**Hand-over note: motorized pan-tilt head for indoor CCTV**

The customer fits cameras in banks, shops and lobbies. Guards need to swing and tilt a box camera from the control room, so he wants a motorized pan-tilt head. He will take 3,000 a year.

**Camera.** 3 kg with lens, body up to 80 mm wide and 70 mm high, 1/4-20 thread. With the longest lens it balances 80 mm ahead of that thread, at mid-height.

**Movement.** Pan at least 300 degrees in all, at 3 to 6 degrees a second. Tilt at least 50 degrees up and down, at 1.5 to 3. The camera must stay where it was left when power is off. Installers set the ends of travel on site without opening the head. An automatic to-and-fro pan is wanted.

**Site.** Dry indoor rooms, hanging from a ceiling or standing on a shelf. Four M6 bolts on a 120 mm square. At most 280 mm from mounting face to the far end of the head with the camera level, and at most 3 kg without camera. The camera mounting must pass a proof load of 120 N. Cleaners will push the head round by hand; 10 N m must not break it.

**Connections.** Existing control boxes supply 24 V AC, 50 or 60 Hz, with one live line per direction. Both motors together may draw 6.2 W. The site cable ends in a 16-pin round plug. Two 75 ohm BNC video lines and six lens wires (DIN 45322 socket) must reach the camera side, with no cable hanging across a moving joint.

**Maker.** A builder of small electromechanical equipment. Its moulds and dies open in two halves, without side slides. Assembly is by hand at a bench, with no time for adjusting by feel.

# The design

**What the camera asks of the head**

The camera weighs 29.4 N. At 80 mm from the tilt axis it asks 29.4 × 0.08 = 2.35 N m when level. That sets the tilt drive. Pan has no weight to lift on a level mounting. The 120 N proof load sets the structure, and the 10 N m hand load sets the stops.

**1. Camera beside the tower, at the height of the tilt axis**

The camera sits on a bracket to one side, with its seat 38.5 mm from the tilt axis, so a 70 mm high body is centred within 4 mm of it.

- A platform above the axis loses. With the same seat distance the balance point is 38.5 + 35 = 73.5 mm up and 80 mm forward, or 109 mm away: 3.2 N m.
- A fork loses. It needs about 100 mm between its arms for this camera, fixes the camera's width for good, and adds a second arm and bearing.

The price is an overhung load. The outer camera slots lie 105 mm from the pan axis, which leaves an 80 mm body about 13 mm from the tilt box.

The bracket is screwed on by its flat face, with the rubber pad on that face. On a ceiling it goes on the side of the tilt box away from the base, and the camera stands on the pad. Left there on a shelf, the camera would hang under the pad and need a thread in its top. So the tilt box has the same tapped pads and gusset on its underside. On a shelf the bracket and its two screws go there, and a camera threaded only below stands on the pad as well. The lens socket sits 21.5 mm below the axis, which keeps it about 2 mm clear of the pad beside it.

**2. Pan motor in the turning body**

The spindle stands fast in the base, and the motor's pinion walks round a wheel on it. A motor in the base loses: the gearmotor is 34 mm tall and the drum has 30.8 mm between bottom cover and roof, before any gear or socket.

**3. One gear stage, used twice**

Both axes share bearings, wheel, pinion, clutch, cup and pillars.

- **Ratio.** A 250 rpm synchronous motor drives a 50:1 gearhead for pan and 100:1 for tilt, then 120:16 teeth. That gives 4 and 2 degrees a second at 50 Hz, a fifth more at 60 Hz.
- **Torque.** With a tenth lost in the teeth, tilt needs 2.35 / (7.5 × 0.9) = 0.35 N m at a gearhead good for 0.49. The work is only 2.35 × 0.035 rad/s = 0.08 W.
- **Teeth.** Module 0.5, brass wheel on steel pinion, 5 mm in mesh. At 3.3 N m the tooth force is 3.3 / 0.03 = 110 N.
- **Mesh.** The motor's 10 mm boss sits in a reamed hole, cut in one set-up with the bearing cup's bore. That fixes the 34 mm centres, so nobody sets the mesh.

**4. A slip clutch between hand and gears**

With solid gearing, 10 N m by hand puts 10 × 0.9 / 7.5 = 1.2 N m into a 0.49 N m gearhead. So each wheel is gripped between a keyed hub and a tongued washer by a disc spring: 750 N × 0.11 × 2 faces × 18 mm = 3 N m, set within 0.3. The lower limit, 2.7, exceeds the camera's 2.35. The upper, 3.3, equals the gearhead's limit at the axis (0.49 × 7.5 × 0.9). That leaves nothing over on an assumed 0.9: the tooth loss must be measured, or a stronger gearhead chosen. Wear of 0.1 mm takes about 13% off the spring's force, and 2.7 falls to 2.35. So the faces must be run in before setting, and lifetime wear worked out.

There is no brake. The tilt motor's detent torque holds 5.9 mN m × 750 = 4.4 N m, so the clutch is the weaker link.

**5. Hollow shafts that carry load and wiring**

Both shafts are 20 mm steel with a 13 mm bore, in 6804 and 6903 bearings 35 mm apart.

- At proof load the tilt shaft sees 120 × 106.25 mm = 12.75 N m at its main bearing. Over a section modulus of 645 mm³ that is 20 MPa. The second bearing takes 12.75 / 0.035 = 364 N.
- A locknut draws the tilt box, and the base, against a 25 mm collar. At 25 N m it pulls 25 / (0.2 × 0.02) = 6,250 N, about 55 MPa on the collar's face. A conical washer keeps the pull as the faces bed in.

**6. Cables that twist instead of a slip ring**

Travel is limited, so a slip ring for a dozen wires and two coaxial lines earns nothing. A free length of 480 mm takes 170 degrees each way in pan, and 170 mm takes 60 degrees in tilt: about 354 degrees a metre, within the 360 of torsion cable. At the fixed stops it is 360 and 371, so the tilt loop must be at least 5 mm longer. Two harnesses meet on one board. Their plugs, 10 × 4.2 mm at most, pass through the shafts.

**7. Limits set from outside**

Two dogs per axis slide round a ring or hub, each locked by one outside screw. A dog pushes a rocking lever, which opens one of two switches after 3.2 degrees. Each switch cuts only its own direction, so the motor can back away. A relay on the board reverses the automatic pan.

Three degrees past full travel a hardened 4 mm pin meets a fixed stop. With a dog set inward, the lever's finger is the only stop. It is sized for the clutch, not for a hand. Before release, levers, dogs and dog screws must be made to hold 10 N m, and be tested at it. That is 10 / 0.039 = 260 N at the pan finger and 10 / 0.0294 = 340 N at the tilt finger. The sections of fingers and dogs, and the grip of the dog screws, have still to be worked out for these forces. The model doesn't have this change yet.

**8. Covers with no load to carry**

Two ABS shells, 2.5 mm thick, meet in the plane of both axes and pull straight out of two-part moulds. A skirt over the pan ring keeps dust off. Indoors there are no seals.

**Making**

- **Die-cast aluminium A380:** base, pan ring, turntable, frame, tilt box, bracket. They need draft, even walls and 0.4 mm of stock on milled faces. Only seats, soles, lands, keyways, holes and the pan ring's track are machined. The small pan dogs are die-cast zinc.
- **Laser-cut steel:** motor plates, trip levers, clutch washers, tilt dogs, covers, connector plate. At 3,000 a year press tools are not needed.
- **Turned:** shafts, clutch hubs, pillars, bearing cups. Wheels and pinions are also hobbed.
- **Moulded ABS:** shells. **Die-cut rubber:** camera pad.
- **Bought:** gearmotors, bearings, switches, sockets, springs, locknuts, keys, pins, screws.

**Assembly**

1. Fix pan ring, dogs and spindle to the base.
2. Fit bearing, stop pin, pillars, lever and switches to the turntable, and slide it onto the spindle.
3. Stack hub, wheel, washer, disc spring and nut. Run in the faces, set the slip torque by gauge, not by feel, and lock the nut.
4. Add plate and cup, wave washer and circlip, then the motor through its pilot hole.
5. Build the tilt stage and board on the loose frame, and screw the frame to the turntable.
6. Fit the tilt box, then its socket panel with the harness, and close its lid. Fit the connector cover with the other harness.
7. Close the cable clips at mid-travel with no twist. Plug in, and close bottom cover and shells. The camera bracket goes on last.

For service, six screws free the shells. Four more release the frame. With the pan harness, motor and switches unplugged and the pan clip open, it lifts off with the tilt stage to reach the pan motor.

**Check against the brief**

| Target | Verdict |
|---|---|
| 3 kg camera, 80 mm ahead | Holding: met on paper when new, 2.7 against 2.35 N m; not shown for a worn clutch. Motor running and detent torque to be tested |
| Pan 300 degrees | Met: 340 |
| Tilt 50 degrees each way | 60 as drawn; 50 not shown for a long camera. The lens plug must be angled, or stand at most 34 mm proud; a longer straight one can meet the shell. A camera that reaches more than about 215 mm ahead of the axis meets the mounting surface before 60, and one that reaches more than about 240 mm meets it before 50; with the bracket on the underside both reaches are 4 to 6 mm less; over the plugs at the base, both reaches are 40 to 50 mm less. The customer has still to say how far his cameras reach |
| Speeds | Met: 4 and 2 degrees a second at 50 Hz, 4.8 and 2.4 at 60 Hz |
| Limits set from outside | Met |
| Automatic pan | By the board's relay, which is not drawn; its circuit has to be laid out, then to be tested |
| 280 mm height | Met: about 253 over the fitted bracket, camera level |
| 3 kg mass | Not shown: the drawn parts add up to about 3.0, before the board's relay and capacitors. Motor plates and wheels must be lightened; to be weighed |
| 120 N proof load | To be tested; the tilt box's back wall is the place to watch |
| 10 N m by hand | At the fixed stops to be tested: the pan stop's neck reaches about 175 MPa, past yield but well below breaking. It must be widened from 2.4 to 3 mm, which gives about 112. Missed against a dog set inward: see section 7 |
| 24 V AC, one line per direction, 6.2 W for both motors | Met: 2 × 3.1 W |
| M6 on 120 mm, sockets | Bolts met: 7 mm holes. Sockets drawn; the type of the site's 16-pin plug is to be asked of the customer, as the receptacle has to match its keying |
| 1/4-20 camera thread | Met on a ceiling and, with the bracket on the underside of the tilt box, on a shelf; the program leaves out the camera's screw |
| No cable hanging across a joint | Met: all run through the shafts |
| 3,000 a year, two-part tools | Met |

design.py (build123d, millimetres) builds the pieces and their assembly, and ends with product, the parts list, where each made piece names the folder of its shop programs. Its other words: bodies: what moves as one, the first standing still; joins: how the copies of a body hold; joints: a tree, each at 0 in the pose drawn; holds_by: the pair that keeps a setting, or hand, or load; stops: copies that meet at the end of a range; couples: gears, screws, belts and cables; followers: pushed along until they touch; cables: drawn only; order: each copy with the way it comes from, and how far; show: about six seconds of the product at work; beside: lies by the product; pushed: stays until it is moved on; bends: pressed aside as the other moves; carries: the load of its use; yearly: how many are made in a year; spec: the ratings, loads, sizes and flows of such a product; drives: what moves each axis; tools: tool points with their payload. Part 1 of 3:

FILE: design.py
"""Indoor motorized pan-tilt head for a 3 kg CCTV camera, 24 V AC."""

import math
from collections import namedtuple
from dataclasses import dataclass
from functools import cache

from build123d import *


# ---------------------------------------------------------------- axes
PAN_POSE, PAN_TRAVEL = 20, 170
TILT_POSE, TILT_TRAVEL = 36, 60
TILT_Z = 204
DRAFT, CORE_DRAFT, ROOT_R, STOCK = 0.7, 1.5, 0.6, 0.4  # die castings: draft outside and inside, inside corners, and stock on faces that are milled

# ---------------------------------------------------------------- base
FLANGE, FLANGE_T, FLANGE_R = 139, 6, 10
MOUNT_PITCH, MOUNT_D = 120, 7  # for M6
MOUNT_RIM_D, MOUNT_RIM_H = 12, 0.6
DRUM_D, DRUM_TOP, DRUM_DRAFT, DRUM_BACK, DRUM_BLEND = 102, 37, 2.5, 43, 3
BASE_WALL, RECESS = 2.7, 3.5
ARCH_W, ARCH_Y = 91, 31.5  # cable way into the connector cover
BOSS_D, BOSS_TOP = 30, 39  # spindle boss, pilot of the pan ring
COVER_W, COVER_Y, COVER_T, COVER_BEND = 100, 68, 1.21, 1.21
COVER_EAR = (33.5, 20.5, 34)  # front end, foot and top of the ears
COVER_SCREW = (38, 27.5)
PANEL_Z = 21.3
PANEL_JACKS, PLUG_X = (-12.5, -35), 26
PLUG_FLANGE, PLUG_PITCH, PLUG_BODY = 30, 24, 20
FLOOR_T = 0.91  # bottom cover
FLOOR_SCREWS = [(s * x, y) for x, y in ((28.5, -28.5), (40.3, 25)) for s in (1, -1)]
EARTH_AT = (28, 14, 22)
BASE_CLIP = (28, 23, 8.7)  # where the harness is gripped

# ---------------------------------------------------------------- pan ring and dogs
RING_D, RING_WALL, RING_RIM, RING_DRAFT, RING_CORE_DRAFT = 74, 2.5, 3.5, 1.2, 2.5
RING_TOP, SADDLE_R = 46, 1  # a low, rounded rim under the skirt keeps the dogs' jaws short and their roots round
TRACK_Z, TRACK_W, TRACK_DEPTH = 42.5, 3.15, 1.5  # a dog's screw stays in the track when it is loosened by two turns
RING_SCREW_R, RING_SCREWS = 24, (90, 225, 315)  # uneven, so that the ring fits one way only
FIN_R, FIN_W, FIN_FOOT, FIN_NECK, FIN_TOP = (22.8, 27.8), 2.4, 24, 56, 60  # fixed pan stop
DOG_ANGLE, DOG_SPAN, DOG_R, DOG_BOTTOM, DOG_SCREW_L = 7.5, 12, 41.5, 39.8, 8
DOG_IN, DOG_TOP, DOG_RIB, DOG_RIB_R, DOG_RIB_TOP = 29, 52, (7, 2.6), 37, 58.2
DATUM_H = 4  # the rib that both dogs lie against at full travel
HUB_D, HUB_X, HUB_GAP = 52, 1.5, 5
STRAP_T, STRAP_W, STRAP_X, STRAP_ARC, STRAP_TAB_R, STRAP_TAB_W = 1.9, 9, 14, 86, 31.5, 5.4
STRAP_SLOT = (14, 75)  # degrees from the tab to the centres of its ends
GUIDE_H, GUIDE_T, GUIDE_GAP, GUIDE_ARC = 2, 2, 0.2, 80  # the lip that holds the straps down on the hub

# ---------------------------------------------------------------- shells
SHELL_R = 11
SHELL_T, LIP, TONGUE_T = 2.5, 1.5, 1
BODY_BOTTOM, BODY_TOP, BODY_HALF = 54, 249.5, 55
CREASE_Z, REAR_X, FACE_X, NOSE_X, HEEL_X = 149, -103, 9, 55, -71
SHOULDER_Z = 153.5
# Facets: a point (x, z) on the seam, the direction in which the facet looks, and its draft.
TOP = ((0, BODY_TOP), 90, 6)
FACE = ((FACE_X, 0), 0, 8)
SHOULDER = ((FACE_X, SHOULDER_Z), 37, 8)
NOSE = ((NOSE_X, 0), 0, 9)
BOTTOM = ((0, BODY_BOTTOM), -90, 3)
HEEL = ((HEEL_X, BODY_BOTTOM), -136, 5)
LOWER_REAR = ((REAR_X, CREASE_Z), -178.5, 6)
UPPER_REAR = ((REAR_X, CREASE_Z), 159.5, 6)
TOWER_LEAN = 7
COLLAR_D, SKIRT_D, SKIRT_Z = 70, 89.5, 49.5
LOW_SCREWS, TOP_SCREW = ((-49.5, 66.5), (30, 66.5)), (-33, 227)
LOW_SEAT, TOP_SEAT, SEAT_T, WELL_D, WELL_RUN = 49.4, 38.5, 2.4, 8.4, 8

# ---------------------------------------------------------------- tilt box
BOX_X0, BOX_X1, BOX_W, BOX_H = 19, 52, 64, 79
BOX_WALL = 3.2
BOX_BACK, INNER_BOSS_D, PLATE_SCREW = 2.5, 29, (-10, 21)
NOTCH_W, NOTCH_DEPTH, NOTCH_H = 10, 5.5, 11.5
GUSSET_W, GUSSET_H, GUSSET_TOE, GUSSET_KNEE = 4, 8, 16.5, 31  # toe and knee from the axis
BRACKET_SCREW_X, BRACKET_PITCH = 40.5, 45
LID_T, LID_BEND, LID_SCREW = 1.21, 1.21, (-25.5, 20)
PLATE_Y, PLATE_LIP = -30.7, 58
JACK_X, BOX_JACKS, LENS_Z = 35.5, (22, 1), -21.5  # the lens socket clears the lower pad for the bracket
BNC_D, BNC_HOLE, LENS_D, LENS_BODY = 9.6, 12, 21.6, 18

# ---------------------------------------------------------------- camera bracket
BRACKET_L, BRACKET_W, TAB_W, TAB_L, WING_X = 98, 110, 65, 45, 59
BRACKET_T, BRACKET_PAD_T, RIM_T, RIM_H, RIM_FLAT = 3.5, 5, 2.6, 10, (28, 64)
TAB_SLOT = (5.5, 26, 4.8)
CAMERA_SLOTS, CAMERA_SLOT_L, CAMERA_D = ((80, 29), (65, 55.5), (80, 82)), 39, 7  # for 1/4-20 UNC
CAMERA_HOLES, CAMERA_LAND = ((91, 67), (69, 96)), 4.5
PAD_X, PAD_T, PAD_R = 42.5, 1, 2.7

# ---------------------------------------------------------------- frame and gear stages
WALL = 3.5  # under each bearing seat
SEAT_Z, WALL_X = 70.5, -8.5  # the inner faces of turntable and frame
LAND_D, LAND_H = 9.6, 0.5  # milled lands under the pillars and the frame's feet
FRAME_PARTING = WALL_X + WALL / 2
FRAME_HALF, FRAME_KNEE, CROWN_R, CHEEK_T = LOW_SEAT, 80, 41, 4.2
TABLE_X, TABLE_CORNER = (-56, 42), 35
WINDOW_W, WINDOW_TOP = 77, 142
FOOT_X, FOOT_IN, FOOT_T, FOOT_RIDGE, FOOT_END, FOOT_DRAFT = (-45, 19.5), 38, 4.5, 1.1, 11, 0.6
FOOT_SCREW_Y, PEG_AT, PEG_D = 43.5, (-20, 41.6), 4
CHEEK_PROFILE = [(-20, 135), (-16, 204), (WALL_X, 216), (WALL_X + WALL, 216), (WALL_X + WALL, 140)]

# Pan and tilt share bearings, wheel, pinion, clutch, cup, pillars and nuts.
Bearing = namedtuple("Bearing", "bore outer width inner_ring")
MAIN, SECOND, SPAN = Bearing(20, 32, 7, 23.8), Bearing(17, 30, 7, 21.2), 35  # 6804 and 6903: outer rings pressed in, inner rings pushed on
SHAFT_D, SHAFT_BORE, SHAFT_COLLAR, NOSE_D, BOSS = MAIN.bore, 13, 25, 23, 38.5
GROOVE_D, GROOVE_W, CIRCLIP_T = 16.2, 1.1, 1  # DIN 471
NUT_D, NUT_T = 32, 6  # DIN 981 KM 4
LOCK_WASHER = (21, 30, 1.5)  # conical; it keeps the hub pressed on the collar, at about 55 MPa, when the faces bed in
PILLAR_D, PILLAR_R, PILLAR_SCREW, SPIGOT_D, SPIGOT_L, SPIGOT_FLOAT = 9, 35.5, 4, 6, 1.7, 0.4
PLATE_Z, PLATE_T, PLATE_BEND, BORE_STOCK = 15, 3.04, 2.4, 0.4
CUP_D, CUP_FLANGE, CUP_SCREW_R, TRIPOD = 53.4, 2.5, 23.4, (0, 120, 240)
MODULE, WHEEL_TEETH, PINION_TEETH, SHIFT, BACKLASH = 0.5, 120, 16, 0.3, 0.05
WHEEL_Z, WHEEL_W, WHEEL_BORE = 2.5, 5, 30
PINION_Z, PINION_W, PINION_L, PINION_HUB = 1.5, 7, 13, 7
# Slip clutch: the greased wheel is gripped between the keyed hub and the tongued washer. The disc spring presses with about
# 750 N, which at a friction of 0.11 on two faces of radius 18 slips at 3 N m. The nut is set to that torque and locked.
CLUTCH_D, CLUTCH_FLANGE, CLUTCH_WASHER_T, TONGUE_R = 41, 1.7, 1.9, 8.7
DISC_D, DISC_BORE, DISC_T, DISC_FREE, DISC_H = 40, 20.4, 1, 2.3, 1.8  # DIN 2093 C 40
CLUTCH_NM, CLUTCH_SCATTER = 3, 0.3
KEY_W, KEY_L, KEY_Z = 4, 8, 3.3
SEAT_L, PLAY = 10.5, 0.02
HUB_KEYWAY = KEY_W + PLAY
WAVE_T, BUSH_T = 0.8, 1
MOTOR_SHAFT, MOTOR_FLAT, MOTOR_BOSS, MOTOR_BOSS_L, MOTOR_OFFSET, MOTOR_EARS, MOTOR_EAR_T = 4, 1.5, 10, 2.5, 18, 29, 1.2
GEARHEAD_D, GEARHEAD_T, CAN_D, CAN_T, LEAD_ANGLE = 50, 14, 48, 20, 250
LEVER_T, LEVER_BEND, LEVER_LIFT, LEVER_TAIL, TAIL_W, NECK_W, LEVER_POSTS = 1.9, 2.9, 2.5, 51, 4, 26, (45, 225)
# A switch opens when the lever has turned 3.2 degrees: at 5 if switch, screws and play are all at their worst.
# The stop pin ends the lever's travel at 6.5, with the leaf still 2.5 short of the switch's case.
LEVER_TRIP, LEVER_STOP, OVERRUN = 3.2, 6.5, 3  # OVERRUN: from the end of an axis's travel to its fixed stop
SWITCH_AT, SWITCH_T, SWITCH_PITCH, SWITCH_PIN, LEAF_T, LEAF_PRELOAD = (-39.5, 18), 6.4, 9.5, 6.4, 0.15, 0.15
PIN_D, PIN_L, PIN_PRESS, PRESS = 4, 14, 0.03, 0.02
BOARD_AT, BOARD_SIZE, BOARD_HOLES, BOARD_T, BOARD_R, STANDOFF_L = -51.25, (50, 62), (42.5, 54), 1.6, 2, 40
Series = namedtuple("Series", "name pitch width ends height floor plug_w plug_ends mated amps")
XH, GH = Series("XH", 2.5, 5.75, 4.9, 7, 2, 4.1, 3.2, 9.8, 3), Series("GH", 1.25, 4.25, 4.5, 4.05, 1.6, 2.8, 2.5, 7.3, 1)  # JST; GH plugs pass through the shafts
SOCKETS = {"Motor": (XH, 3), "Four-way": (XH, 4), "Six-way": (XH, 6), "Control": (GH, 7), "Lens": (GH, 6), "Video": (GH, 4)}
HEADERS = {
    "J1": ("Control", (-10.8, 26.5), 90), "J2": ("Motor", (-18, -14), 0), "J3": ("Motor", (-5, -20), 0), "J4": ("Six-way", (-18, 8), 0), "J5": ("Four-way", (7, -20), 0),
    "J6": ("Lens", (-7, 19.5), 90), "J7": ("Lens", (5.2, 19.5), 90), "J8": ("Video", (1, 26.5), 90), "J9": ("Video", (11, 26.5), 90),
}
CLIP_BORE, CLIP_T, CLIP_W, CLIP_REACH = 6.4, 0.8, 8, 8.5
CLIP_SCREWS = ((-66, 34.5), (-30, 34.5))  # on the tilt plate: pan harness, tilt harness
VOLTS, MOTOR_WATTS, MOTOR_RPM, DETENT_MNM, GEARHEAD_NM = 24, 3.1, 250, 5.9, 0.49

CENTRES, RATIO = MODULE * (WHEEL_TEETH + PINION_TEETH) / 2, WHEEL_TEETH / PINION_TEETH
NEAR = -WALL - MAIN.width  # foot of the main bearing
FAR = NEAR + SPAN  # foot of the bearing in the cup
CUP_TOP = FAR + SECOND.width
SHAFT_END = CUP_TOP + 4.5
WHEEL_TOP = WHEEL_Z + WHEEL_W
DISC_Z = WHEEL_TOP + CLUTCH_WASHER_T
CLUTCH_NUT_Z = DISC_Z + DISC_H
NECK_Z = CLUTCH_NUT_Z + NUT_T + 0.8  # the clutch thread ends, and the shaft steps down to the second bearing


@dataclass(frozen=True, eq=False)
class Stage:
    """One axis with its gearing. Z runs from the main bearing toward the motor plate, and the pinion lies on -X."""

    plane: Plane
    collar_l: float
    gearhead: float
    finger_angle: float
    finger_r: float  # inner face
    finger_w: tuple  # at the root and at the tip
    finger_l: tuple  # from the bend to the narrow part and to the tip
    pin_angle: float
    pin_r: float

    seat = property(lambda s: NEAR - s.collar_l - SEAT_L)  # the face that the lock washer bears on
    nut = property(lambda s: s.seat - LOCK_WASHER[2])
    start = property(lambda s: s.nut - NUT_T - 0.5)
    lever_r = property(lambda s: s.pin_r + 2)
    post_r = property(lambda s: s.lever_r + 3.3)


def polar(r, angle):
    return (r * math.cos(math.radians(angle)), r * math.sin(math.radians(angle)))


def slope(angle):
    return math.tan(math.radians(angle))


PAN = Stage(Plane((0, 0, SEAT_Z), (1, 0, 0), (0, 0, 1)), collar_l=SEAT_Z + NEAR - BOSS_TOP, gearhead=50,
            finger_angle=-90, finger_r=38, finger_w=(5.5, 5), finger_l=(2.5, 4.2), pin_angle=0, pin_r=26)
TILT = Stage(Plane((WALL_X, 0, TILT_Z), (0, 0, 1), (-1, 0, 0)), collar_l=BOX_X0 + BOX_BACK - SEAT_L - WALL_X + NEAR, gearhead=100,
             finger_angle=0, finger_r=28.4, finger_w=(22, 8), finger_l=(5.5, 13.8), pin_angle=90, pin_r=24.5)
PILLARS, CUP_SCREWS = ([polar(r, a) for a in TRIPOD] for r in (PILLAR_R, CUP_SCREW_R))
PLATE_TOP = PLATE_Z + PLATE_T
LEVER_Z = -WALL - LEVER_LIFT  # the face that the trip lever lies on
POST_Z = LEVER_Z - LEVER_T - 0.3
FLOOR_Z, FOOT_Z = SEAT_Z - WALL, SEAT_Z + LAND_H
STRAP_ANGLE = TILT_TRAVEL - LEVER_TRIP + math.degrees(math.atan(TILT.finger_w[1] / 2 / TILT.finger_r))  # from the top of the box to a tab
FOOT = (Align.CENTER, Align.CENTER, Align.MIN)
HEAD = (Align.CENTER, Align.CENTER, Align.MAX)

# ---------------------------------------------------------------- features
PITCH = {2: 0.4, 3: 0.5, 4: 0.7}
Drilling = namedtuple("Drilling", "at along d depth thread ream", defaults=(0, False))
Flange = namedtuple("Flange", "at heading width leg way")
Sheet = namedtuple("Sheet", "plane thickness radius face flanges")


def tapped(at, along, size, length, through=False):
    return Drilling(Vector(at), Vector(along), size, length + (3.6 if through else 2.4), length + 1.4 * through)


def reamed(at, along, d, depth):
    return Drilling(Vector(at), Vector(along), d, depth + 2.5, 0, True)


@cache
def hole_shape(d, depth, thread):
    """A drilled hole along +Z, depth to the drill's point, with its thread at the major diameter."""
    core = d - PITCH[d] if thread else d
    mouth = [(d, -0.2), (d, thread), (core, thread)] if thread else [(d, -0.2)]
    with BuildPart() as hole:
        lathe([(0, -0.2), *mouth, (core, depth - 0.3 * core), (0, depth)])
    return hole.part


def drill(holes):
    add([Plane(hole.at, z_dir=hole.along) * hole_shape(hole.d, hole.depth, hole.thread) for hole in holes], mode=Mode.SUBTRACT)


def post(foot, along, d, height, draft=CORE_DRAFT, mode=Mode.ADD):
    """A drafted round boss or cored hole, d across at its foot."""
    with Locations(Plane(foot, z_dir=along)):
        Cone(d / 2, d / 2 - height * slope(draft), height, align=FOOT, mode=mode)


def lathe(profile, mode=Mode.ADD, plane=Plane.XY):
    """Revolves a list of (diameter, z) about the plane's Z."""
    with BuildSketch(Plane(plane.origin, plane.x_dir, -plane.y_dir)) as section:
        Polygon(*[(d / 2, z) for d, z in profile], align=None)
    revolve(section.sketch, Axis(plane.origin, plane.z_dir), mode=mode)


def roots(part, plane):
    """The inside corners where walls, bosses and ribs rise from a plane."""
    lying = [edge for edge in part.edges() if all(abs(plane.to_local_coords(edge @ t).Z) < 1e-4 for t in (0, 0.3, 0.6, 1))]
    return [edge for edge in lying if part.is_inside(edge @ 0.5 + plane.z_dir * 0.02, 0.005)]


def seat_profile(d, shoulder, mouth, lead=0.5):
    way = math.copysign(1, mouth - shoulder)
    return [(0, shoulder), (d, shoulder), (d, mouth - way * lead), (d + 2 * lead, mouth), (0, mouth)]


def hexagon(across, height, mode=Mode.ADD, plane=Plane.XY):
    with BuildSketch(plane) as section:
        RegularPolygon(across / 2, 6, major_radius=False)
    extrude(section.sketch, height, mode=mode)


def fold(sheet):
    """A flat face with flanges bent square to it."""
    t, r = sheet.thickness, sheet.radius
    extrude(sheet.plane * sheet.face, t, dir=sheet.plane.z_dir)
    for flange in sheet.flanges:
        edge = sheet.plane.location * Pos(*flange.at, t / 2) * Rot(0, 0, flange.heading - 90)
        with BuildSketch(edge) as strip:
            Rectangle(flange.width, t)
        revolve(edge * Rot(90, 0, 0) * strip.sketch_local, Axis((0, 0, flange.way * (r + t / 2)), (flange.way, 0, 0)).located(edge), 90)
        leg = Plane(edge * Pos(0, r + t / 2, flange.way * (r + t / 2)) * Rot(90 * flange.way, 0, 0))
        extrude(leg * flange.leg, t / 2, dir=leg.z_dir, both=True)


def outline(*points, radius=0):
    with BuildSketch() as shape:
        area = sum(a[0] * b[1] - a[1] * b[0] for a, b in zip(points, points[1:] + points[:1]))
        Polygon(*(points if area > 0 else points[::-1]), align=None)
        if radius:
            fillet([v for v in shape.vertices() if abs(v.Y) > 1e-6], radius)
    return shape.sketch


def mirrored(*half):
    return (*half, *[(-x, y) for x, y in reversed(half)])


def belt(*circles):
    """The outline of a band drawn round circles (x, y, r), given counterclockwise."""
    ends = []
    for (x0, y0, r0), (x1, y1, r1) in zip(circles, circles[1:] + circles[:1]):
        normal = math.degrees(math.atan2(y1 - y0, x1 - x0) - math.acos((r0 - r1) / math.hypot(x1 - x0, y1 - y0)))
        ends.append((Vector(x0, y0) + polar(r0, normal), Vector(x1, y1) + polar(r1, normal)))
    with BuildSketch() as shape:
        with BuildLine():
            for (a, b), (c, _) in zip(ends, ends[1:] + ends[:1]):
                Line(a, b)
                TangentArc(b, c, tangent=b - a)
        make_face()
    return shape.sketch


def tooth_outline(module, teeth, shift):
    """Involute teeth at 20 degrees, one of them on +X."""
    pitch_r, pressure = module * teeth / 2, math.radians(20)
    base, root, tip = pitch_r * math.cos(pressure), pitch_r - module * (1.25 - shift), pitch_r + module * (1 + shift)
    involute = lambda a: math.tan(a) - a
    thickness = module * (math.pi / 2 + 2 * shift * math.tan(pressure)) - BACKLASH
    half = lambda r: math.degrees(thickness / 2 / pitch_r + involute(pressure) - involute(math.acos(min(base / r, 1))))
    radii = (root, (root + tip) / 2, tip)
    with BuildLine() as tooth:
        ThreePointArc(*[polar(r, -half(r)) for r in radii])
        Line(polar(tip, -half(tip)), polar(tip, half(tip)))
        ThreePointArc(*[polar(r, half(r)) for r in reversed(radii)])
        Line(polar(root, half(root)), polar(root, 360 / teeth - half(root)))
    return Face(Wire([edge.rotate(Axis.Z, 360 * k / teeth) for k in range(teeth) for edge in tooth.edges()]))


KEYWAY_REACH = SHAFT_D / 2 + KEY_W / 2 + 0.2


def broach(plane, length):
    with Locations(plane):
        Box(KEYWAY_REACH, HUB_KEYWAY, length, align=(Align.MIN, Align.CENTER, Align.MIN), mode=Mode.SUBTRACT)


def face_off(plane, places, d):
    """Takes the stock off round faces that lie in a plane."""
    with Locations(*[plane.location * Pos(*at) for at in places]):
        Cylinder(d / 2, 2 * STOCK, align=FOOT, mode=Mode.SUBTRACT)


def sector(inside, outside, half):
    """Part of a ring, half degrees to each side of +X."""
    with BuildSketch() as shape:
        add(outline((0, 0), *[polar(2 * outside, angle) for angle in (-half, 0, half)]))
        Circle(outside, mode=Mode.INTERSECT)
        Circle(inside, mode=Mode.SUBTRACT)
    return shape.sketch


# ---------------------------------------------------------------- base
BOSS_FOOT = SEAT_Z + PAN.seat
CEILING = DRUM_TOP - BASE_WALL
CLIP_POST = tuple(Vector(BASE_CLIP) + (-CLIP_REACH, 0, CLIP_BORE / 2 + CLIP_T))
REBATE_X = COVER_W / 2 - COVER_T
MOUNT_HOLES = [(x * MOUNT_PITCH / 2, y * MOUNT_PITCH / 2) for x in (1, -1) for y in (1, -1)]
BASE_HOLES = [
    *[tapped((x, y, RECESS), (0, 0, 1), 3, 6.5) for x, y in FLOOR_SCREWS],
    *[tapped((s * REBATE_X, *COVER_SCREW), (-s, 0, 0), 3, 8, through=True) for s in (1, -1)],
    *[tapped((*polar(RING_SCREW_R, a), DRUM_TOP), (0, 0, -1), 3, 7, through=True) for a in RING_SCREWS],
    tapped(EARTH_AT, (0, 0, 1), 3, 6.5),
    tapped(CLIP_POST, (0, 0, 1), 3, 7.5),
]


def drum_outline(d, back):
    with BuildSketch() as shape:
        with BuildLine():
            CenterArc((0, 0), d / 2, 180, 180)
            Polyline((d / 2, 0), (d / 2, back), (-d / 2, back), (-d / 2, 0))
        make_face()
    return shape.sketch


def drum(d, back, z, height):
    with BuildPart() as block:
        extrude(Plane.XY.offset(z) * drum_outline(d, back), height, dir=(0, 0, 1))
        draft(block.faces().filter_by(Plane.XY, reverse=True), Plane.XY.offset(z), DRUM_DRAFT)
    return block.part


@cache
def base_room():
    """The hollow under the drum, open toward the connector cover."""
    inside = DRUM_D - 2 * BASE_WALL + 2 * FLANGE_T * slope(DRUM_DRAFT)
    with BuildPart() as room:
        add(drum(inside, ARCH_Y, 0, CEILING))
        fillet([e for e in room.edges().group_by(Axis.Z)[-1] if e.center().Y < ARCH_Y - 5], 1.5)
        with BuildSketch():
            with Locations((0, DRUM_BACK - 10)):
                Rectangle(ARCH_W, 26)
        extrude(amount=CEILING, taper=CORE_DRAFT)
    return room.part


def base_recess():
    """Under the flange."""
    with BuildPart() as recess:
        with BuildSketch():
            RectangleRounded(FLANGE - 6, FLANGE - 6, FLANGE_R - 3)
        extrude(amount=RECESS, taper=5)
        fillet(recess.edges().group_by(Axis.Z)[-1], 1)
    return recess.part


def base_cored_holes():
    with BuildPart() as holes:
        for x, y in MOUNT_HOLES:
            post((x, y, FLANGE_T + MOUNT_RIM_H), (0, 0, -1), MOUNT_D + 0.4, FLANGE_T + MOUNT_RIM_H, 2.5)
        post((0, 0, BOSS_TOP + STOCK), (0, 0, -1), SHAFT_D - 0.6, SEAT_L + STOCK, 2)
    return holes.part


@cache
def base_casting():
    with BuildPart() as base:
        with BuildSketch():
            RectangleRounded(FLANGE, FLANGE, FLANGE_R)
        extrude(amount=FLANGE_T, taper=2)
        fillet(base.edges().group_by(Axis.Z)[-1], 1)
        add(drum(DRUM_D, DRUM_BACK, FLANGE_T, DRUM_TOP - FLANGE_T))
        fillet([e for e in base.edges().group_by(Axis.Z)[-1] if e.center().Y < ARCH_Y], 3)
        fillet([e for e in base.edges() if abs(e.center().Z - FLANGE_T) < 0.01 and abs(e.center().X) < DRUM_D / 2 + 1 and -DRUM_D / 2 - 1 < e.center().Y < ARCH_Y], DRUM_BLEND)
        for side in (1, -1):  # rebates for the ears of the connector cover
            with BuildSketch(Plane.XY.offset(COVER_EAR[1] - 0.3)):
                with Locations((side * (REBATE_X + 5), COVER_EAR[0] - 0.3 + 10)):
                    Rectangle(10, 20)
            extrude(amount=20, taper=-0.5, mode=Mode.SUBTRACT)
        add(base_recess(), mode=Mode.SUBTRACT)
        add(base_room(), mode=Mode.SUBTRACT)
        down = (0, 0, -1)
        for x, y in MOUNT_HOLES:
            post((x, y, RECESS), down, 16, RECESS, 5)
            post((x, y, FLANGE_T), (0, 0, 1), MOUNT_RIM_D, MOUNT_RIM_H, 45)
        post((0, 0, DRUM_TOP), (0, 0, 1), BOSS_D, BOSS_TOP + STOCK - DRUM_TOP, 3)
        post((0, 0, CEILING), down, LOCK_WASHER[1] + 1.5, CEILING - BOSS_FOOT, 2)
        for x, y in FLOOR_SCREWS:  # posts, each tied to the wall by a web
            post((x, y, CEILING), down, 6.8, CEILING - RECESS, 1)
            with BuildSketch(Plane((x, y, CEILING), (x, min(y, 0), 0), down)):
                Rectangle(9, 2.8, align=(Align.MIN, Align.CENTER))
            extrude(amount=CEILING - FLANGE_T, taper=1)
        for angle in RING_SCREWS:
            post((*polar(RING_SCREW_R, angle), CEILING), down, 7, 4.3, 3)
        post((*EARTH_AT[:2], CEILING), down, 7.6, CEILING - EARTH_AT[2])
        post((*CLIP_POST[:2], CEILING), down, 7.6, CEILING - CLIP_POST[2])
        for angle in (0, 180, 250, 290):  # ribs from the boss to the wall
            with BuildSketch(Plane((0, 0, CEILING), (*polar(1, angle), 0), down)):
                with Locations((30.3, 0)):
                    Rectangle(35.4, 2.4)
            extrude(amount=3.5, taper=3)
        fillet(roots(base.part, Plane.XY.offset(CEILING).reverse()), ROOT_R)
        add(base_cored_holes(), mode=Mode.SUBTRACT)
    return base.part


def make_base():
    with BuildPart() as base:
        add(base_casting())
        face_off(Plane.XY.offset(BOSS_TOP), [(0, 0)], BOSS_D)
        lathe(seat_profile(SHAFT_D, BOSS_FOOT - 1, BOSS_TOP), Mode.SUBTRACT)
        broach(Plane.XY.offset(BOSS_FOOT), SEAT_L)
        drill(BASE_HOLES)
    return base.part


COVER_HOLES = [Drilling(Vector(PLUG_X + x, COVER_Y, PANEL_Z + z), Vector(0, -1, 0), 2.2, COVER_T + 1.5) for x in (-PLUG_PITCH / 2, PLUG_PITCH / 2) for z in (-PLUG_PITCH / 2, PLUG_PITCH / 2)]


def jack_hole(places, turn=0, d=BNC_HOLE):
    """Round with a flat, which keeps the socket from turning."""
    with BuildSketch() as holes:
        with BuildSketch(mode=Mode.PRIVATE) as hole:
            Circle(d / 2 + 0.1)
            with Locations((0, -d / 2 - 0.5)):
                Rectangle(d, 2, mode=Mode.SUBTRACT)
        with Locations(*places):
            add(hole.sketch, rotation=turn)
    return holes.sketch


def cover_sheet():
    turn = COVER_T + COVER_BEND
    half, foot, top, root = COVER_W / 2 - turn, FLANGE_T + 0.3, DRUM_TOP - turn, COVER_Y - turn
    with BuildSketch() as face:
        add(outline(*mirrored((half, foot), (half, top - 1), (half - 1, top - 1), (half - 1, top))))
        add(jack_hole([(x, PANEL_Z) for x in PANEL_JACKS]), mode=Mode.SUBTRACT)
        with Locations((PLUG_X, PANEL_Z)):
            Circle(PLUG_BODY / 2 + 0.2, mode=Mode.SUBTRACT)
    roof_l = root - DRUM_BACK + (DRUM_TOP - FLANGE_T - COVER_T) * slope(DRUM_DRAFT) - 0.1
    roof = outline(*mirrored((half - 1, 0), (half - 1, 0.5), (REBATE_X - 0.2, 0.5), (REBATE_X - 0.2, roof_l)))
    middle, side_l, ear_l = (foot + top - 1) / 2, root - DRUM_BACK - 0.3, root - COVER_EAR[0]
    flanges = [Flange((0, top), 90, 2 * half - 2, roof, 1)]
    for s in (1, -1):
        corners = [(foot, 0), (top - 1, 0), (top - 1, 0.5), (DRUM_TOP - 0.2, 0.5), (DRUM_TOP - 0.2, side_l), (COVER_EAR[2], side_l + 3), (COVER_EAR[2], ear_l), (COVER_EAR[1], ear_l), (COVER_EAR[1], side_l), (foot + 1.6, side_l), (foot, side_l - 1.6)]
        with BuildSketch() as side:
            add(outline(*[(s * (middle - z), v) for z, v in corners]))
            with Locations((s * (middle - COVER_SCREW[1]), root - COVER_SCREW[0])):
                Circle(1.7, mode=Mode.SUBTRACT)
        flanges.append(Flange((s * half, middle), 90 - s * 90, top - 1 - foot, side.sketch, 1))
    return Sheet(Plane((0, COVER_Y, 0), (1, 0, 0), (0, -1, 0)), COVER_T, COVER_BEND, face.sketch, flanges)


def make_connector_cover():
    with BuildPart() as cover:
        fold(cover_sheet())
        drill(COVER_HOLES)
    return cover.part


def bottom_cover_sheet():
    with BuildSketch() as face:
        add(drum_outline(DRUM_D + 2, DRUM_BACK + 6))
        fillet(face.vertices().group_by(Axis.Y)[-1], 3)
        with Locations(*FLOOR_SCREWS):
            Circle(1.7, mode=Mode.SUBTRACT)
    return Sheet(Plane.XY, FLOOR_T, FLOOR_T, face.sketch, [])


def make_bottom_cover():
    with BuildPart() as cover:
        fold(bottom_cover_sheet())
    return cover.part


RING_H, TRACK_AT = RING_TOP - DRUM_TOP, TRACK_Z - DRUM_TOP
RING_BORE = RING_D - 2 * RING_RIM
RING_HOLES = [Drilling(Vector(*polar(RING_SCREW_R, a), RING_WALL), Vector(0, 0, -1), 3.4, 5) for a in RING_SCREWS]


def ring_pilot():
    with BuildPart() as hole:
        post((0, 0, 0), (0, 0, 1), BOSS_D + 0.3, RING_WALL, 3)
    return hole.part


def stop_fin():
    """A curved wall that the turntable's stop pin meets three degrees past either end of the pan travel."""
    neck, top = FIN_NECK - DRUM_TOP, FIN_TOP - DRUM_TOP
    inside, outside, spread = 2 * FIN_R[0], 2 * FIN_R[1], 2 * (top - RING_WALL) * slope(CORE_DRAFT)
    with BuildPart() as fin:
        lathe([(inside - spread, RING_WALL), (outside + spread, RING_WALL), (outside, top), (inside, top)])
        Cylinder(DOG_IN + 1, RING_WALL, align=FOOT)
        fillet(roots(fin.part, Plane.XY.offset(RING_WALL)), ROOT_R)
        with BuildSketch(Plane.YZ):
            add(outline(*mirrored((FIN_FOOT / 2, RING_WALL), (FIN_W / 2, neck), (FIN_W / 2 - (top - neck) * slope(CORE_DRAFT), top))))
        extrude(amount=-RING_D / 2, mode=Mode.INTERSECT)
    return fin.part


@cache
def ring_casting():
    with BuildPart() as ring:
        post((0, 0, 0), (0, 0, 1), RING_D, RING_H, RING_DRAFT)
        post((0, 0, RING_H), (0, 0, -1), RING_BORE, RING_H - RING_WALL, RING_CORE_DRAFT, Mode.SUBTRACT)
        fillet(ring.edges().filter_by(GeomType.CIRCLE).sort_by(SortBy.RADIUS)[0], 1)
        fillet(ring.edges().group_by(Axis.Z)[-1], SADDLE_R)
        add(stop_fin())
        with BuildSketch(Plane.XY.offset(RING_WALL)):  # the dogs can't be slid past this rib
            add(sector(DOG_IN + 1, RING_BORE / 2 + 1, DOG_ANGLE - DOG_SPAN / 2), rotation=90)
        extrude(amount=DATUM_H, taper=CORE_DRAFT)
        add(ring_pilot(), mode=Mode.SUBTRACT)
    return ring.part


def make_pan_ring():
    with BuildPart() as ring:
        add(ring_casting())
        floor, low, high = RING_D - 2 * TRACK_DEPTH, TRACK_AT - TRACK_W / 2, TRACK_AT + TRACK_W / 2
        lathe([(floor, low), (RING_D + 2, low), (RING_D + 2, high), (floor, high)], Mode.SUBTRACT)
        drill(RING_HOLES)
    return ring.part


DOG_H, DOG_FOOT = DOG_TOP - RING_TOP, DOG_BOTTOM - RING_TOP
DOG_WALL = DOG_R - RING_D / 2
DOG_HOLES = [Drilling(Vector(DOG_R, 0, TRACK_Z - RING_TOP), Vector(-1, 0, 0), 3, DOG_WALL + 2.7, DOG_WALL + 1.15)]


@cache
def dog_casting():
    """A clamp that straddles the rim of the pan ring; z = 0 lies on the rim. The rib on its back meets the trip lever."""
    grip = -DOG_FOOT - 1
    with BuildPart() as dog:
        with BuildSketch(mode=Mode.PRIVATE) as plan:
            add(outline((0, 0), polar(RING_D, -DOG_SPAN / 2), polar(RING_D, DOG_SPAN / 2)))
            Circle(DOG_R, mode=Mode.INTERSECT)
            Circle(DOG_IN, mode=Mode.SUBTRACT)
        extrude(plan.sketch, DOG_H, dir=(0, 0, 1), taper=CORE_DRAFT)
        extrude(plan.sketch, -DOG_FOOT, dir=(0, 0, -1), taper=DRAFT)
        with BuildSketch(Plane.XY.offset(DOG_H)):
            with Locations((DOG_RIB_R, 0)):
                Rectangle(*DOG_RIB)
        extrude(amount=DOG_RIB_TOP - DOG_TOP, taper=2)
        fillet(roots(dog.part, Plane.XY.offset(DOG_H)), 0.4)
        inside = RING_BORE - 0.1 - 2 * grip * slope(RING_CORE_DRAFT)
        with BuildSketch(Plane.XZ) as saddle:
            add(outline(*[(d / 2, z) for d, z in ((RING_BORE - 0.1, 0), (RING_D + 0.2, 0), (RING_D + 0.6, DOG_FOOT), (inside - 2, DOG_FOOT), (inside, -grip))]))
            fillet(saddle.vertices().group_by(Axis.Y)[-1], SADDLE_R)
        revolve(axis=Axis.Z, mode=Mode.SUBTRACT)
    return dog.part


def make_pan_dog():
    with BuildPart() as dog:
        add(dog_casting())
        drill(DOG_HOLES)
    return dog.part


# ---------------------------------------------------------------- turntable and frame
def stage_holes(stage):
    at = lambda x, y, z: stage.plane.from_local_coords((x, y, z))
    inward = stage.plane.z_dir
    return [
        *[reamed(at(x, y, -WALL), inward, SPIGOT_D, WALL + LAND_H + STOCK + 1) for x, y in PILLARS],
        reamed(at(*polar(stage.pin_r, stage.pin_angle), LEVER_Z), inward, PIN_D - PIN_PRESS, WALL + LEVER_LIFT + 1.2),
        *[tapped(at(*polar(stage.post_r, a), POST_Z), inward, 3, 0.5 - POST_Z, through=True) for a in LEVER_POSTS],
        *[tapped(at(x, y, -WALL), inward, 2, WALL, through=True) for x, y in SWITCH_SCREWS],
    ]


SWITCH_SCREWS = [(SWITCH_AT[0] + x, s * SWITCH_AT[1]) for s in (1, -1) for x in (-SWITCH_PITCH / 2, SWITCH_PITCH / 2)]
FOOT_SCREWS = [(x, s * FOOT_SCREW_Y) for x in (FOOT_X[0] + FOOT_END / 2, FOOT_X[1] - FOOT_END / 2) for s in (1, -1)]
PEGS = [(PEG_AT[0], s * PEG_AT[1]) for s in (1, -1)]
LUG_H = 4
TABLE_HOLES = [
    *stage_holes(PAN),
    *[tapped((x, y, FLOOR_Z - LUG_H), (0, 0, 1), 4, FOOT_Z + STOCK - FLOOR_Z + LUG_H, through=True) for x, y in FOOT_SCREWS],
    *[tapped((x, s * FRAME_HALF, z), (0, -s, 0), 3, 7.2) for x, z in LOW_SCREWS for s in (1, -1)],
]
FRAME_HOLES = [*stage_holes(TILT), *[Drilling(Vector(x, y, FOOT_Z), Vector(0, 0, 1), 4.5, FOOT_T + 3) for x, y in (*FOOT_SCREWS, *PEGS)]]


def cored_seat(stage):
    with BuildPart() as hole:
        post(stage.plane.from_local_coords((0, 0, NEAR)), stage.plane.z_dir, MAIN.outer - 0.6, MAIN.width - 0.3, 3)
        post(stage.plane.from_local_coords((0, 0, -WALL - 0.3)), stage.plane.z_dir, MAIN.outer - 3.5, WALL + 1.3, 4)
    return hole.part


def bearing_boss(stage):
    """Boss, lever seats and posts on the outer side of a stage's wall."""
    at = lambda x, y, z: stage.plane.from_local_coords((x, y, z))
    out = -stage.plane.z_dir
    post(at(0, 0, -WALL), out, BOSS + 0.1, MAIN.width)
    for angle in (stage.pin_angle, *LEVER_POSTS, 135, 315):
        reach = stage.post_r if angle in LEVER_POSTS else stage.lever_r - 1
        with BuildSketch(Plane(at(0, 0, -WALL), at(*polar(1, angle), 0) - stage.plane.origin, out)) as rib:
            with Locations(((BOSS / 2 - 1 + reach) / 2, 0)):
                Rectangle(reach - BOSS / 2 + 1, 3)
        extrude(rib.sketch, LEVER_LIFT, taper=4)
    post(at(*polar(stage.pin_r, stage.pin_angle), -WALL), out, PIN_D + 4.5, LEVER_LIFT, 4)
    for angle in LEVER_POSTS:
        post(at(*polar(stage.post_r, angle), -WALL), out, 6.3, -WALL - POST_Z, 2)
    add(cored_seat(stage), mode=Mode.SUBTRACT)


def lands(stage, places):
    for x, y in places:
        post(stage.plane.from_local_coords((x, y, 0)), stage.plane.z_dir, LAND_D, LAND_H + STOCK, 5)


def machine_stage(stage, places):
    lathe(seat_profile(MAIN.outer - PRESS, -WALL, NEAR), Mode.SUBTRACT, stage.plane)
    face_off(stage.plane.offset(LAND_H), places, LAND_D)


@cache
def turntable_casting():
    """It carries the pan stage, which is stacked on it from above before the frame goes on."""
    down, side = (0, 0, -1), [(TABLE_X[0], FRAME_HALF), (TABLE_CORNER, FRAME_HALF), (TABLE_CORNER, 20), (TABLE_X[1], 6)]
    with BuildPart() as table:
        with BuildSketch(Plane.XY.offset(FLOOR_Z)) as plan:
            add(outline(*side, *[(x, -y) for x, y in reversed(side)]))
            fillet(plan.vertices(), 1)
        extrude(amount=WALL, taper=1)
        bearing_boss(PAN)
        for x, y in FOOT_SCREWS:
            post((x, y, FLOOR_Z), down, 8.6, LUG_H, 4)
        fillet(roots(table.part, Plane.XY.offset(FLOOR_Z).reverse()), ROOT_R)
        for x, z in LOW_SCREWS:  # lugs for the shell screws
            for s in (1, -1):
                with BuildSketch(Plane((x, s * (FRAME_HALF - 6), FLOOR_Z), (1, 0, 0), down)):
                    RectangleRounded(7.6, 12, 1)
                extrude(amount=LUG_H, taper=1)
        lands(PAN, (*PILLARS, *FOOT_SCREWS))
        for x, y in PEGS:  # pegs that place the frame
            post((x, y, SEAT_Z), (0, 0, 1), PEG_D + 0.2, FOOT_T - 1, 3)
            post((x, y, SEAT_Z + FOOT_T - 1), (0, 0, 1), PEG_D + 0.2 - 2 * (FOOT_T - 1) * slope(3), 1, 30)
    return table.part


def make_turntable():
    with BuildPart() as table:
        add(turntable_casting())
        machine_stage(PAN, (*PILLARS, *FOOT_SCREWS))
        drill(TABLE_HOLES)
    return table.part


def drafted_half(inset, floor, way, reach, draft):
    """The frame's outline, drawn in by its draft from the parting toward one end."""
    shift = reach * slope(draft)
    ends = [Plane((FRAME_PARTING + way * x, 0, 0), (0, 1, 0), (1, 0, 0)) * outline(*mirrored((FRAME_HALF - inset - s, floor + s), (FRAME_HALF - inset - s, FRAME_KNEE), (CROWN_R - inset - s, TILT_Z), (CROWN_R - inset - s - 4, TILT_Z + 14))) for x, s in ((0, 0), (reach, shift))]
    return loft(ends, ruled=True, mode=Mode.PRIVATE)


@cache
def frame_casting():
    """An arch on two feet. It carries the tilt stage and the board, and lifts off with them when the pan motor is changed."""
    (heel, toe), top, reach, fall = FOOT_X, FOOT_Z + FOOT_T, 55, FOOT_END / 2 * slope(FOOT_DRAFT)
    with BuildPart() as frame:
        for way in (1, -1):  # feet and cheeks
            add(drafted_half(0, FOOT_Z - STOCK - (FRAME_PARTING - heel) * slope(DRAFT), way, reach, DRAFT))
            add(drafted_half(CHEEK_T, top + FOOT_RIDGE, way, reach, -CORE_DRAFT), mode=Mode.SUBTRACT)
        with BuildSketch(Plane.XZ):
            add(outline((heel, FLOOR_Z), (heel, top - fall), (heel + FOOT_END, top + fall), *CHEEK_PROFILE, (toe - FOOT_END, top + fall), (toe, top - fall), (toe, FLOOR_Z)))
        extrude(amount=FRAME_HALF + 5, both=True, mode=Mode.INTERSECT)
        with BuildSketch(Plane.XY.offset(FLOOR_Z)):
            edge = [(FRAME_PARTING + way * reach, FOOT_IN + abs(way) * reach * slope(1)) for way in (-1, 0, 1)]
            add(outline(*edge, *[(x, -y) for x, y in reversed(edge)]))
        extrude(amount=FRAME_KNEE - FLOOR_Z, mode=Mode.SUBTRACT)
        for way in (1, -1):  # upright wall, with a window over the pan stage
            middle = Plane((FRAME_PARTING, 0, 0), (0, way, 0), (way, 0, 0))
            with BuildSketch(middle):
                add(outline(*mirrored((FRAME_HALF - 2, top - 1), (FRAME_HALF - 2, FRAME_KNEE), (CROWN_R - 2, TILT_Z))))
                with Locations((0, TILT_Z)):
                    Circle(CROWN_R - 0.4)
                with Locations((0, (WINDOW_TOP + 40) / 2)):
                    RectangleRounded(WINDOW_W, WINDOW_TOP - 40, 10, mode=Mode.SUBTRACT)
            extrude(amount=WALL / 2, taper=4)
        bearing_boss(TILT)
        fillet(roots(frame.part, TILT.plane.offset(-WALL).reverse()), ROOT_R)
        fillet(roots(frame.part, TILT.plane), ROOT_R)
        lands(TILT, PILLARS)
    return frame.part


def make_frame():
    with BuildPart() as frame:
        add(frame_casting())
        split(bisect_by=Plane.XY.offset(FOOT_Z))
        machine_stage(TILT, PILLARS)
        drill(FRAME_HOLES)
    return frame.part


# ---------------------------------------------------------------- gear stages
def shaft_profile(stage):
    """Outside: thread and hub seat, collar, seat of main bearing and clutch, clutch thread, and the neck for the second bearing."""
    slide, neck, collar = SHAFT_D - PLAY, SECOND.bore - PLAY, NEAR - stage.collar_l
    return [(slide - 1.4, stage.start), (slide, stage.start + 0.7), (slide, collar), (SHAFT_COLLAR - 0.6, collar), (SHAFT_COLLAR, collar + 0.3), (SHAFT_COLLAR, NEAR - 1.5), (NOSE_D, NEAR - 0.5),
            (NOSE_D, NEAR), (slide, NEAR), (slide, NECK_Z - 0.7), (slide - 1.4, NECK_Z), (neck, NECK_Z), (neck, SHAFT_END - 0.5), (neck - 1, SHAFT_END)]


GROOVE_Z = CUP_TOP + WAVE_T + CIRCLIP_T - GROOVE_W


def shaft_keys(stage):
    return (KEY_Z, stage.seat + SEAT_L / 2)


def shaft_keyways(stage):
    """From and to. The clutch's runs on through the thread, for the washer's tongue."""
    clutch, hub = shaft_keys(stage)
    return ((clutch - KEY_L / 2, NECK_Z + KEY_W / 2), (hub - KEY_L / 2, hub + KEY_L / 2))


def hollow_shaft(stage):
    with BuildPart() as shaft:
        lathe([(SHAFT_BORE, stage.start + 0.5), (SHAFT_BORE + 1, stage.start), *shaft_profile(stage), (SHAFT_BORE + 1, SHAFT_END), (SHAFT_BORE, SHAFT_END - 0.5)])
        lathe([(GROOVE_D, GROOVE_Z), (SHAFT_D, GROOVE_Z), (SHAFT_D, GROOVE_Z + GROOVE_W), (GROOVE_D, GROOVE_Z + GROOVE_W)], Mode.SUBTRACT)
        with BuildSketch(Plane.YZ.offset(SHAFT_D / 2 - KEY_W / 2)):
            for start, end in shaft_keyways(stage):
                with Locations((0, (start + end) / 2)):
                    SlotOverall(end - start, KEY_W, rotation=90)
        extrude(amount=KEY_W, mode=Mode.SUBTRACT)
    return shaft.part


def make_pan_spindle():
    return hollow_shaft(PAN)


def make_tilt_shaft():
    return hollow_shaft(TILT)


def tip_d(teeth, shift):
    return MODULE * (teeth + 2 + 2 * shift)


LEAD = 0.4  # chamfer on wheel, pinion and clutch hub
CLUTCH_TOP = WHEEL_TOP - 0.3


def make_wheel():
    with BuildPart() as gear:
        extrude(Plane.XY.offset(WHEEL_Z) * tooth_outline(MODULE, WHEEL_TEETH, -SHIFT), WHEEL_W, dir=(0, 0, 1))
        lathe(seat_profile(WHEEL_BORE, WHEEL_TOP, WHEEL_Z, LEAD), Mode.SUBTRACT)
    return gear.part


def clutch_profile():
    """Outside, from the nose that clamps the main bearing's inner ring: friction flange, then the seat that the wheel turns on."""
    seat, flange = WHEEL_BORE - 2 * PLAY, WHEEL_Z - CLUTCH_FLANGE
    return [(NOSE_D, -WALL), (NOSE_D, flange), (CLUTCH_D, flange), (CLUTCH_D, WHEEL_Z), (seat, WHEEL_Z), (seat, CLUTCH_TOP - LEAD), (seat - 2 * LEAD, CLUTCH_TOP)]


def make_clutch_hub():
    with BuildPart() as hub:
        lathe([(0, -WALL), *clutch_profile(), (0, CLUTCH_TOP)])
        lathe(seat_profile(SHAFT_D, CLUTCH_TOP, -WALL, LEAD), Mode.SUBTRACT)
        broach(Plane.XY.offset(-WALL), CLUTCH_TOP + WALL)
    return hub.part


def clutch_washer_sheet():
    with BuildSketch() as face:
        Circle(CLUTCH_D / 2)
        Circle(SHAFT_D / 2 + 0.15, mode=Mode.SUBTRACT)
        with Locations((TONGUE_R, 0)):
            Rectangle(KEY_W, KEY_W - 0.2, align=(Align.MIN, Align.CENTER))
    return Sheet(Plane.XY.offset(WHEEL_TOP), CLUTCH_WASHER_T, CLUTCH_WASHER_T, face.sketch, [])


def make_clutch_washer():
    with BuildPart() as washer:
        fold(clutch_washer_sheet())
    return washer.part


SET_SCREW_Z = (PINION_W + PINION_L) / 2
PINION_HOLES = [Drilling(Vector(PINION_HUB / 2, 0, SET_SCREW_Z), Vector(-1, 0, 0), 3, PINION_HUB / 2 + 1.5, PINION_HUB / 2 - 0.3)]


def pinion_profile():
    """The blank, from the end that slides into mesh."""
    tip = tip_d(PINION_TEETH, SHIFT)
    return [(tip - 2 * LEAD, 0), (tip, LEAD), (tip, PINION_W), (PINION_HUB, PINION_W), (PINION_HUB, PINION_L - 0.3), (PINION_HUB - 0.6, PINION_L)]


def make_pinion():
    with BuildPart() as gear:
        extrude(tooth_outline(MODULE, PINION_TEETH, SHIFT), PINION_W, dir=(0, 0, 1))
        lathe([(0, PINION_W), *pinion_profile()[3:], (0, PINION_L)])
        tip = tip_d(PINION_TEETH, SHIFT)
        lathe([(tip - 2 * LEAD, 0), (tip + 2 * LEAD, 0), (tip + 2 * LEAD, 2 * LEAD)], Mode.SUBTRACT)
        lathe(seat_profile(MOTOR_SHAFT, 0, PINION_L, 0.3), Mode.SUBTRACT)
        drill(PINION_HOLES)
    return gear.part


CUP_Z, CUP_SHOULDER, CUP_ROOM = PLATE_Z - CUP_FLANGE, SECOND.outer - 4, NUT_D + 1.5
CUP_HOLES = [Drilling(Vector(x, y, CUP_Z), Vector(0, 0, 1), 3.4, CUP_FLANGE + 1.5) for x, y in CUP_SCREWS]


def cup_profile():
    pilot = BOSS - 2 * PLAY
    return [(pilot - 1, CUP_TOP), (pilot, CUP_TOP - 0.5), (pilot, PLATE_Z), (CUP_D, PLATE_Z), (CUP_D, CUP_Z)]


def cup_recess():
    """Room for the clutch nut."""
    return [(CUP_ROOM, CUP_Z), (CUP_ROOM, FAR - 3), (CUP_SHOULDER, FAR - 3)]


def make_bearing_cup():
    with BuildPart() as cup:
        lathe([(CUP_SHOULDER, CUP_TOP), *cup_profile(), *cup_recess()])
        lathe(seat_profile(SECOND.outer - PRESS, FAR, CUP_TOP), Mode.SUBTRACT)
        drill(CUP_HOLES)
    return cup.part


PILLAR_L = PLATE_Z - LAND_H


def pillar_profile():
    spigot, top = SPIGOT_D - 2 * PLAY, PILLAR_L + SPIGOT_L
    return [(spigot - 0.8, -SPIGOT_L), (spigot, 0.4 - SPIGOT_L), (spigot, 0), (PILLAR_D, 0), (PILLAR_D, PILLAR_L), (spigot, PILLAR_L), (spigot, top - 0.4), (spigot - 0.8, top)]


def make_pillar():
    with BuildPart() as pillar:
        lathe([(PILLAR_SCREW, -SPIGOT_L), *pillar_profile(), (PILLAR_SCREW, PILLAR_L + SPIGOT_L)])
    return pillar.part


MOTOR_SCREWS = [(-CENTRES - MOTOR_OFFSET, s * MOTOR_EARS) for s in (1, -1)]
STANDOFFS = [(BOARD_AT + x * BOARD_HOLES[0] / 2, y * BOARD_HOLES[1] / 2) for x in (1, -1) for y in (1, -1)]
EAR_X, EAR_W = TOP_SCREW[1] - TILT_Z, 12
FREE_PILLAR, ROUND_PILLAR, SLOT_PILLAR = PILLARS  # a plate is placed by a reamed hole and a slot; the third spigot has room all round


def plate_holes(stage):
    """The motor's boss sits in a reamed pilot, which sets the gears' centres. Its pinion passes through that hole."""
    on_top, down = lambda at: Vector(*at, PLATE_TOP), Vector(0, 0, -1)
    screws = [*CUP_SCREWS, *MOTOR_SCREWS, *((*STANDOFFS, *CLIP_SCREWS) if stage is TILT else ())]
    holes = [
        *[tapped(on_top(at), down, 3, PLATE_T, through=True) for at in screws],
        reamed(on_top((-CENTRES, 0)), down, MOTOR_BOSS, PLATE_T + 2),
        reamed(on_top(ROUND_PILLAR), down, SPIGOT_D, PLATE_T + 1),
        Drilling(on_top(FREE_PILLAR), down, SPIGOT_D + SPIGOT_FLOAT, PLATE_T + 3),
    ]
    if stage is TILT:
        holes += [tapped((EAR_X, s * TOP_SEAT, WALL_X - TOP_SCREW[0]), (0, -s, 0), 3, PLATE_T, through=True) for s in (1, -1)]
    return holes

def plate_sheet(blank, window, flanges=()):
    with BuildSketch() as face:
        add(blank)
        Circle(BOSS / 2 - BORE_STOCK, mode=Mode.SUBTRACT)
        with Locations(SLOT_PILLAR):
            Circle(SPIGOT_D / 2 - BORE_STOCK, mode=Mode.SUBTRACT)
        add(window, mode=Mode.SUBTRACT)
    return Sheet(Plane.XY.offset(PLATE_Z), PLATE_T, PLATE_BEND, face.sketch, flanges)


def pan_plate_sheet():
    front, left, right = PILLARS
    with BuildSketch() as window:
        with Locations((-48, 0)):
            RectangleRounded(8, 40, 3)
    return plate_sheet(belt((*front, 6), (*left, 6), (*MOTOR_SCREWS[0], 5), (*MOTOR_SCREWS[1], 5), (*right, 6)), window.sketch)


def tilt_plate_sheet():
    root, foot, crown = TOP_SEAT - PLATE_T - PLATE_BEND, BOARD_AT - BOARD_SIZE[0] / 2 - 1, PILLAR_R + 6
    low, high = EAR_X - EAR_W / 2, EAR_X + EAR_W / 2
    with BuildSketch() as blank:
        side = [(crown, 8), (high + 4, root - 8), (high, root - 3), (high, root), (low, root), (low, root - 3), (-6, root - 3), (-14, TOP_SEAT), (foot + 6, TOP_SEAT), (foot, 32)]
        add(outline(*side, *[(x, -y) for x, y in reversed(side)]))
        fillet([v for v in blank.vertices() if abs(abs(v.Y) - root) > 0.01], 1.5)
    with BuildSketch() as window:
        with Locations((BOARD_AT - 6, 0)):
            RectangleRounded(27, 44, 6)
    ear_l = WALL_X - TOP_SCREW[0] - PLATE_TOP - PLATE_BEND + 6
    ear = outline(*mirrored((EAR_W / 2, 0), (EAR_W / 2, ear_l)), radius=2)
    return plate_sheet(blank.sketch, window.sketch, [Flange((EAR_X, s * root), s * 90, EAR_W, ear, 1) for s in (1, -1)])


def motor_plate(stage, sheet):
    with BuildPart() as plate:
        fold(sheet)
        Cylinder(BOSS / 2, PLATE_TOP, align=FOOT, mode=Mode.SUBTRACT)
        with BuildSketch():
            with Locations(SLOT_PILLAR):
                SlotCenterToCenter(SPIGOT_FLOAT, SPIGOT_D, rotation=90)
        extrude(amount=PLATE_TOP, mode=Mode.SUBTRACT)
        drill(plate_holes(stage))
    return plate.part


def make_pan_plate():
    return motor_plate(PAN, pan_plate_sheet())


def make_tilt_plate():
    return motor_plate(TILT, tilt_plate_sheet())


def lever_sheet(stage):
    """A ring that rocks on the bearing boss: the dogs push its finger, and its tail presses one of two switches."""
    root, (wide, narrow), (taper, length) = stage.finger_r - LEVER_BEND, stage.finger_w, stage.finger_l
    neck, window = root - BOSS / 2, (PIN_D + 0.6, PIN_D + 2 * stage.pin_r * math.sin(math.radians(LEVER_STOP)))
    with BuildSketch() as face:
        Circle(stage.lever_r)
        Rectangle(LEVER_TAIL, TAIL_W, align=(Align.MAX, Align.CENTER))
        with PolarLocations(root, 1, stage.finger_angle):
            Trapezoid(NECK_W, neck, math.degrees(math.atan2(neck, (NECK_W - wide) / 2)), align=(Align.CENTER, Align.MAX), rotation=-90)
            Rectangle(root, wide, align=(Align.MIN, Align.CENTER), mode=Mode.SUBTRACT)
        with PolarLocations(stage.pin_r, 1, stage.pin_angle):  # the window round the stop pin
            RectangleRounded(window[0] + 5, window[1] + 7, 2.5)
            RectangleRounded(*window, 0.8, mode=Mode.SUBTRACT)
        Circle(BOSS / 2 + 0.15, mode=Mode.SUBTRACT)
    finger = outline(*mirrored((wide / 2, 0), (narrow / 2, taper), (narrow / 2, length)))
    return Sheet(Plane.XY.offset(LEVER_Z - LEVER_T), LEVER_T, LEVER_BEND, face.sketch, [Flange(polar(root, stage.finger_angle), stage.finger_angle, wide, finger, -1)])


def make_pan_lever():
    with BuildPart() as lever:
        fold(lever_sheet(PAN))
    return lever.part


def make_tilt_lever():
    with BuildPart() as lever:
        fold(lever_sheet(TILT))
    return lever.part


def make_board():
    with BuildPart() as board:
        with BuildSketch():
            RectangleRounded(*BOARD_SIZE, BOARD_R)
            with GridLocations(*BOARD_HOLES, 2, 2):
                Circle(1.6, mode=Mode.SUBTRACT)
        extrude(amount=BOARD_T)
    return board.part


# ---------------------------------------------------------------- shells
@cache
def skin(inset):
    """The body on the +Y side of the seam, or the room inside it: tower and shoulder, each a faceted block with rounded edges."""
    blocks = []
    for facets in ((TOP, FACE, BOTTOM, HEEL, LOWER_REAR, UPPER_REAR), (SHOULDER, NOSE, BOTTOM, HEEL, LOWER_REAR, UPPER_REAR)):
        planes = [Plane((x, 0, z), z_dir=(polar(1, angle)[0], slope(draft), polar(1, angle)[1])) for (x, z), angle, draft in facets]
        planes += [Plane((0, BODY_HALF, CREASE_Z), z_dir=(0, 1, lean)) for lean in (0, slope(TOWER_LEAN))]
        with BuildPart() as block:
            with Locations((0, 30, 150)):
                Box(300, 100, 300)
            for plane in planes:
                split(bisect_by=plane.offset(-SHELL_R), keep=Keep.BOTTOM)
            offset(amount=SHELL_R - inset, kind=Kind.ARC)
            split(bisect_by=Plane.ZX, keep=Keep.TOP)
        blocks.append(block.part)
    with BuildPart() as body:
        add(blocks)
    return body.part


def round_neck(plane, d, end_draft, length):
    """A half collar whose end face has draft."""
    with BuildPart() as neck:
        with Locations(plane):
            Cylinder(d / 2, length, align=HEAD)
        split(bisect_by=Plane(plane.origin, z_dir=plane.z_dir + Vector(0, slope(end_draft), 0)), keep=Keep.BOTTOM)
        split(bisect_by=Plane.ZX, keep=Keep.TOP)
    return neck.part


COLLAR = Plane((FACE_X + 0.3, 0, TILT_Z), z_dir=(1, 0, 0))
SKIRT = Plane((0, 0, SKIRT_Z), z_dir=(0, 0, -1))
SHELL_SCREWS = [*[(at, LOW_SEAT) for at in LOW_SCREWS], (TOP_SCREW, TOP_SEAT)]


def shell_openings(reach=0):
    with BuildPart() as openings:
        for plane, d in ((COLLAR, COLLAR_D), (SKIRT, SKIRT_D)):
            with Locations(plane.offset(-11)):
                Cylinder(d / 2 - SHELL_T, 12 + reach, align=FOOT)
    return openings.part


def well(at, y, d):
    """A drafted round for one of the shell screws. The low ones run out downward, through the shell's edge."""
    x, z = at
    run_out = WELL_RUN * (at in LOW_SCREWS)
    with BuildSketch(Plane((x, y, z - run_out / 2), (0, 0, 1), (0, 1, 0))) as mouth:
        if run_out:
            SlotCenterToCenter(run_out, d)
        else:
            Circle(d / 2)
    extrude(mouth.sketch, 10, taper=-3)


def screw_wells():
    with BuildPart() as wells:
        for (x, z), seat in SHELL_SCREWS:
            well((x, z), seat + SEAT_T, WELL_D - 0.4)
            post((x, seat, z), (0, 1, 0), 3.4, SEAT_T, -1)
    return wells.part


@cache
def half_body():
    with BuildPart() as body:
        add(skin(0))
        add(round_neck(COLLAR, COLLAR_D, 1, 8))
        add(round_neck(SKIRT, SKIRT_D, 1, 8))
    return body.part


@cache
def half_shell():
    with BuildPart() as bosses:
        for at, seat in SHELL_SCREWS:
            well(at, seat, WELL_D + 3.2)
        add(skin(SHELL_T / 2), mode=Mode.INTERSECT)
    with BuildPart() as shell:
        add(half_body())
        add(skin(SHELL_T), mode=Mode.SUBTRACT)
        add(shell_openings(), mode=Mode.SUBTRACT)
        add(bosses.part)
        add(screw_wells(), mode=Mode.SUBTRACT)
    return shell.part
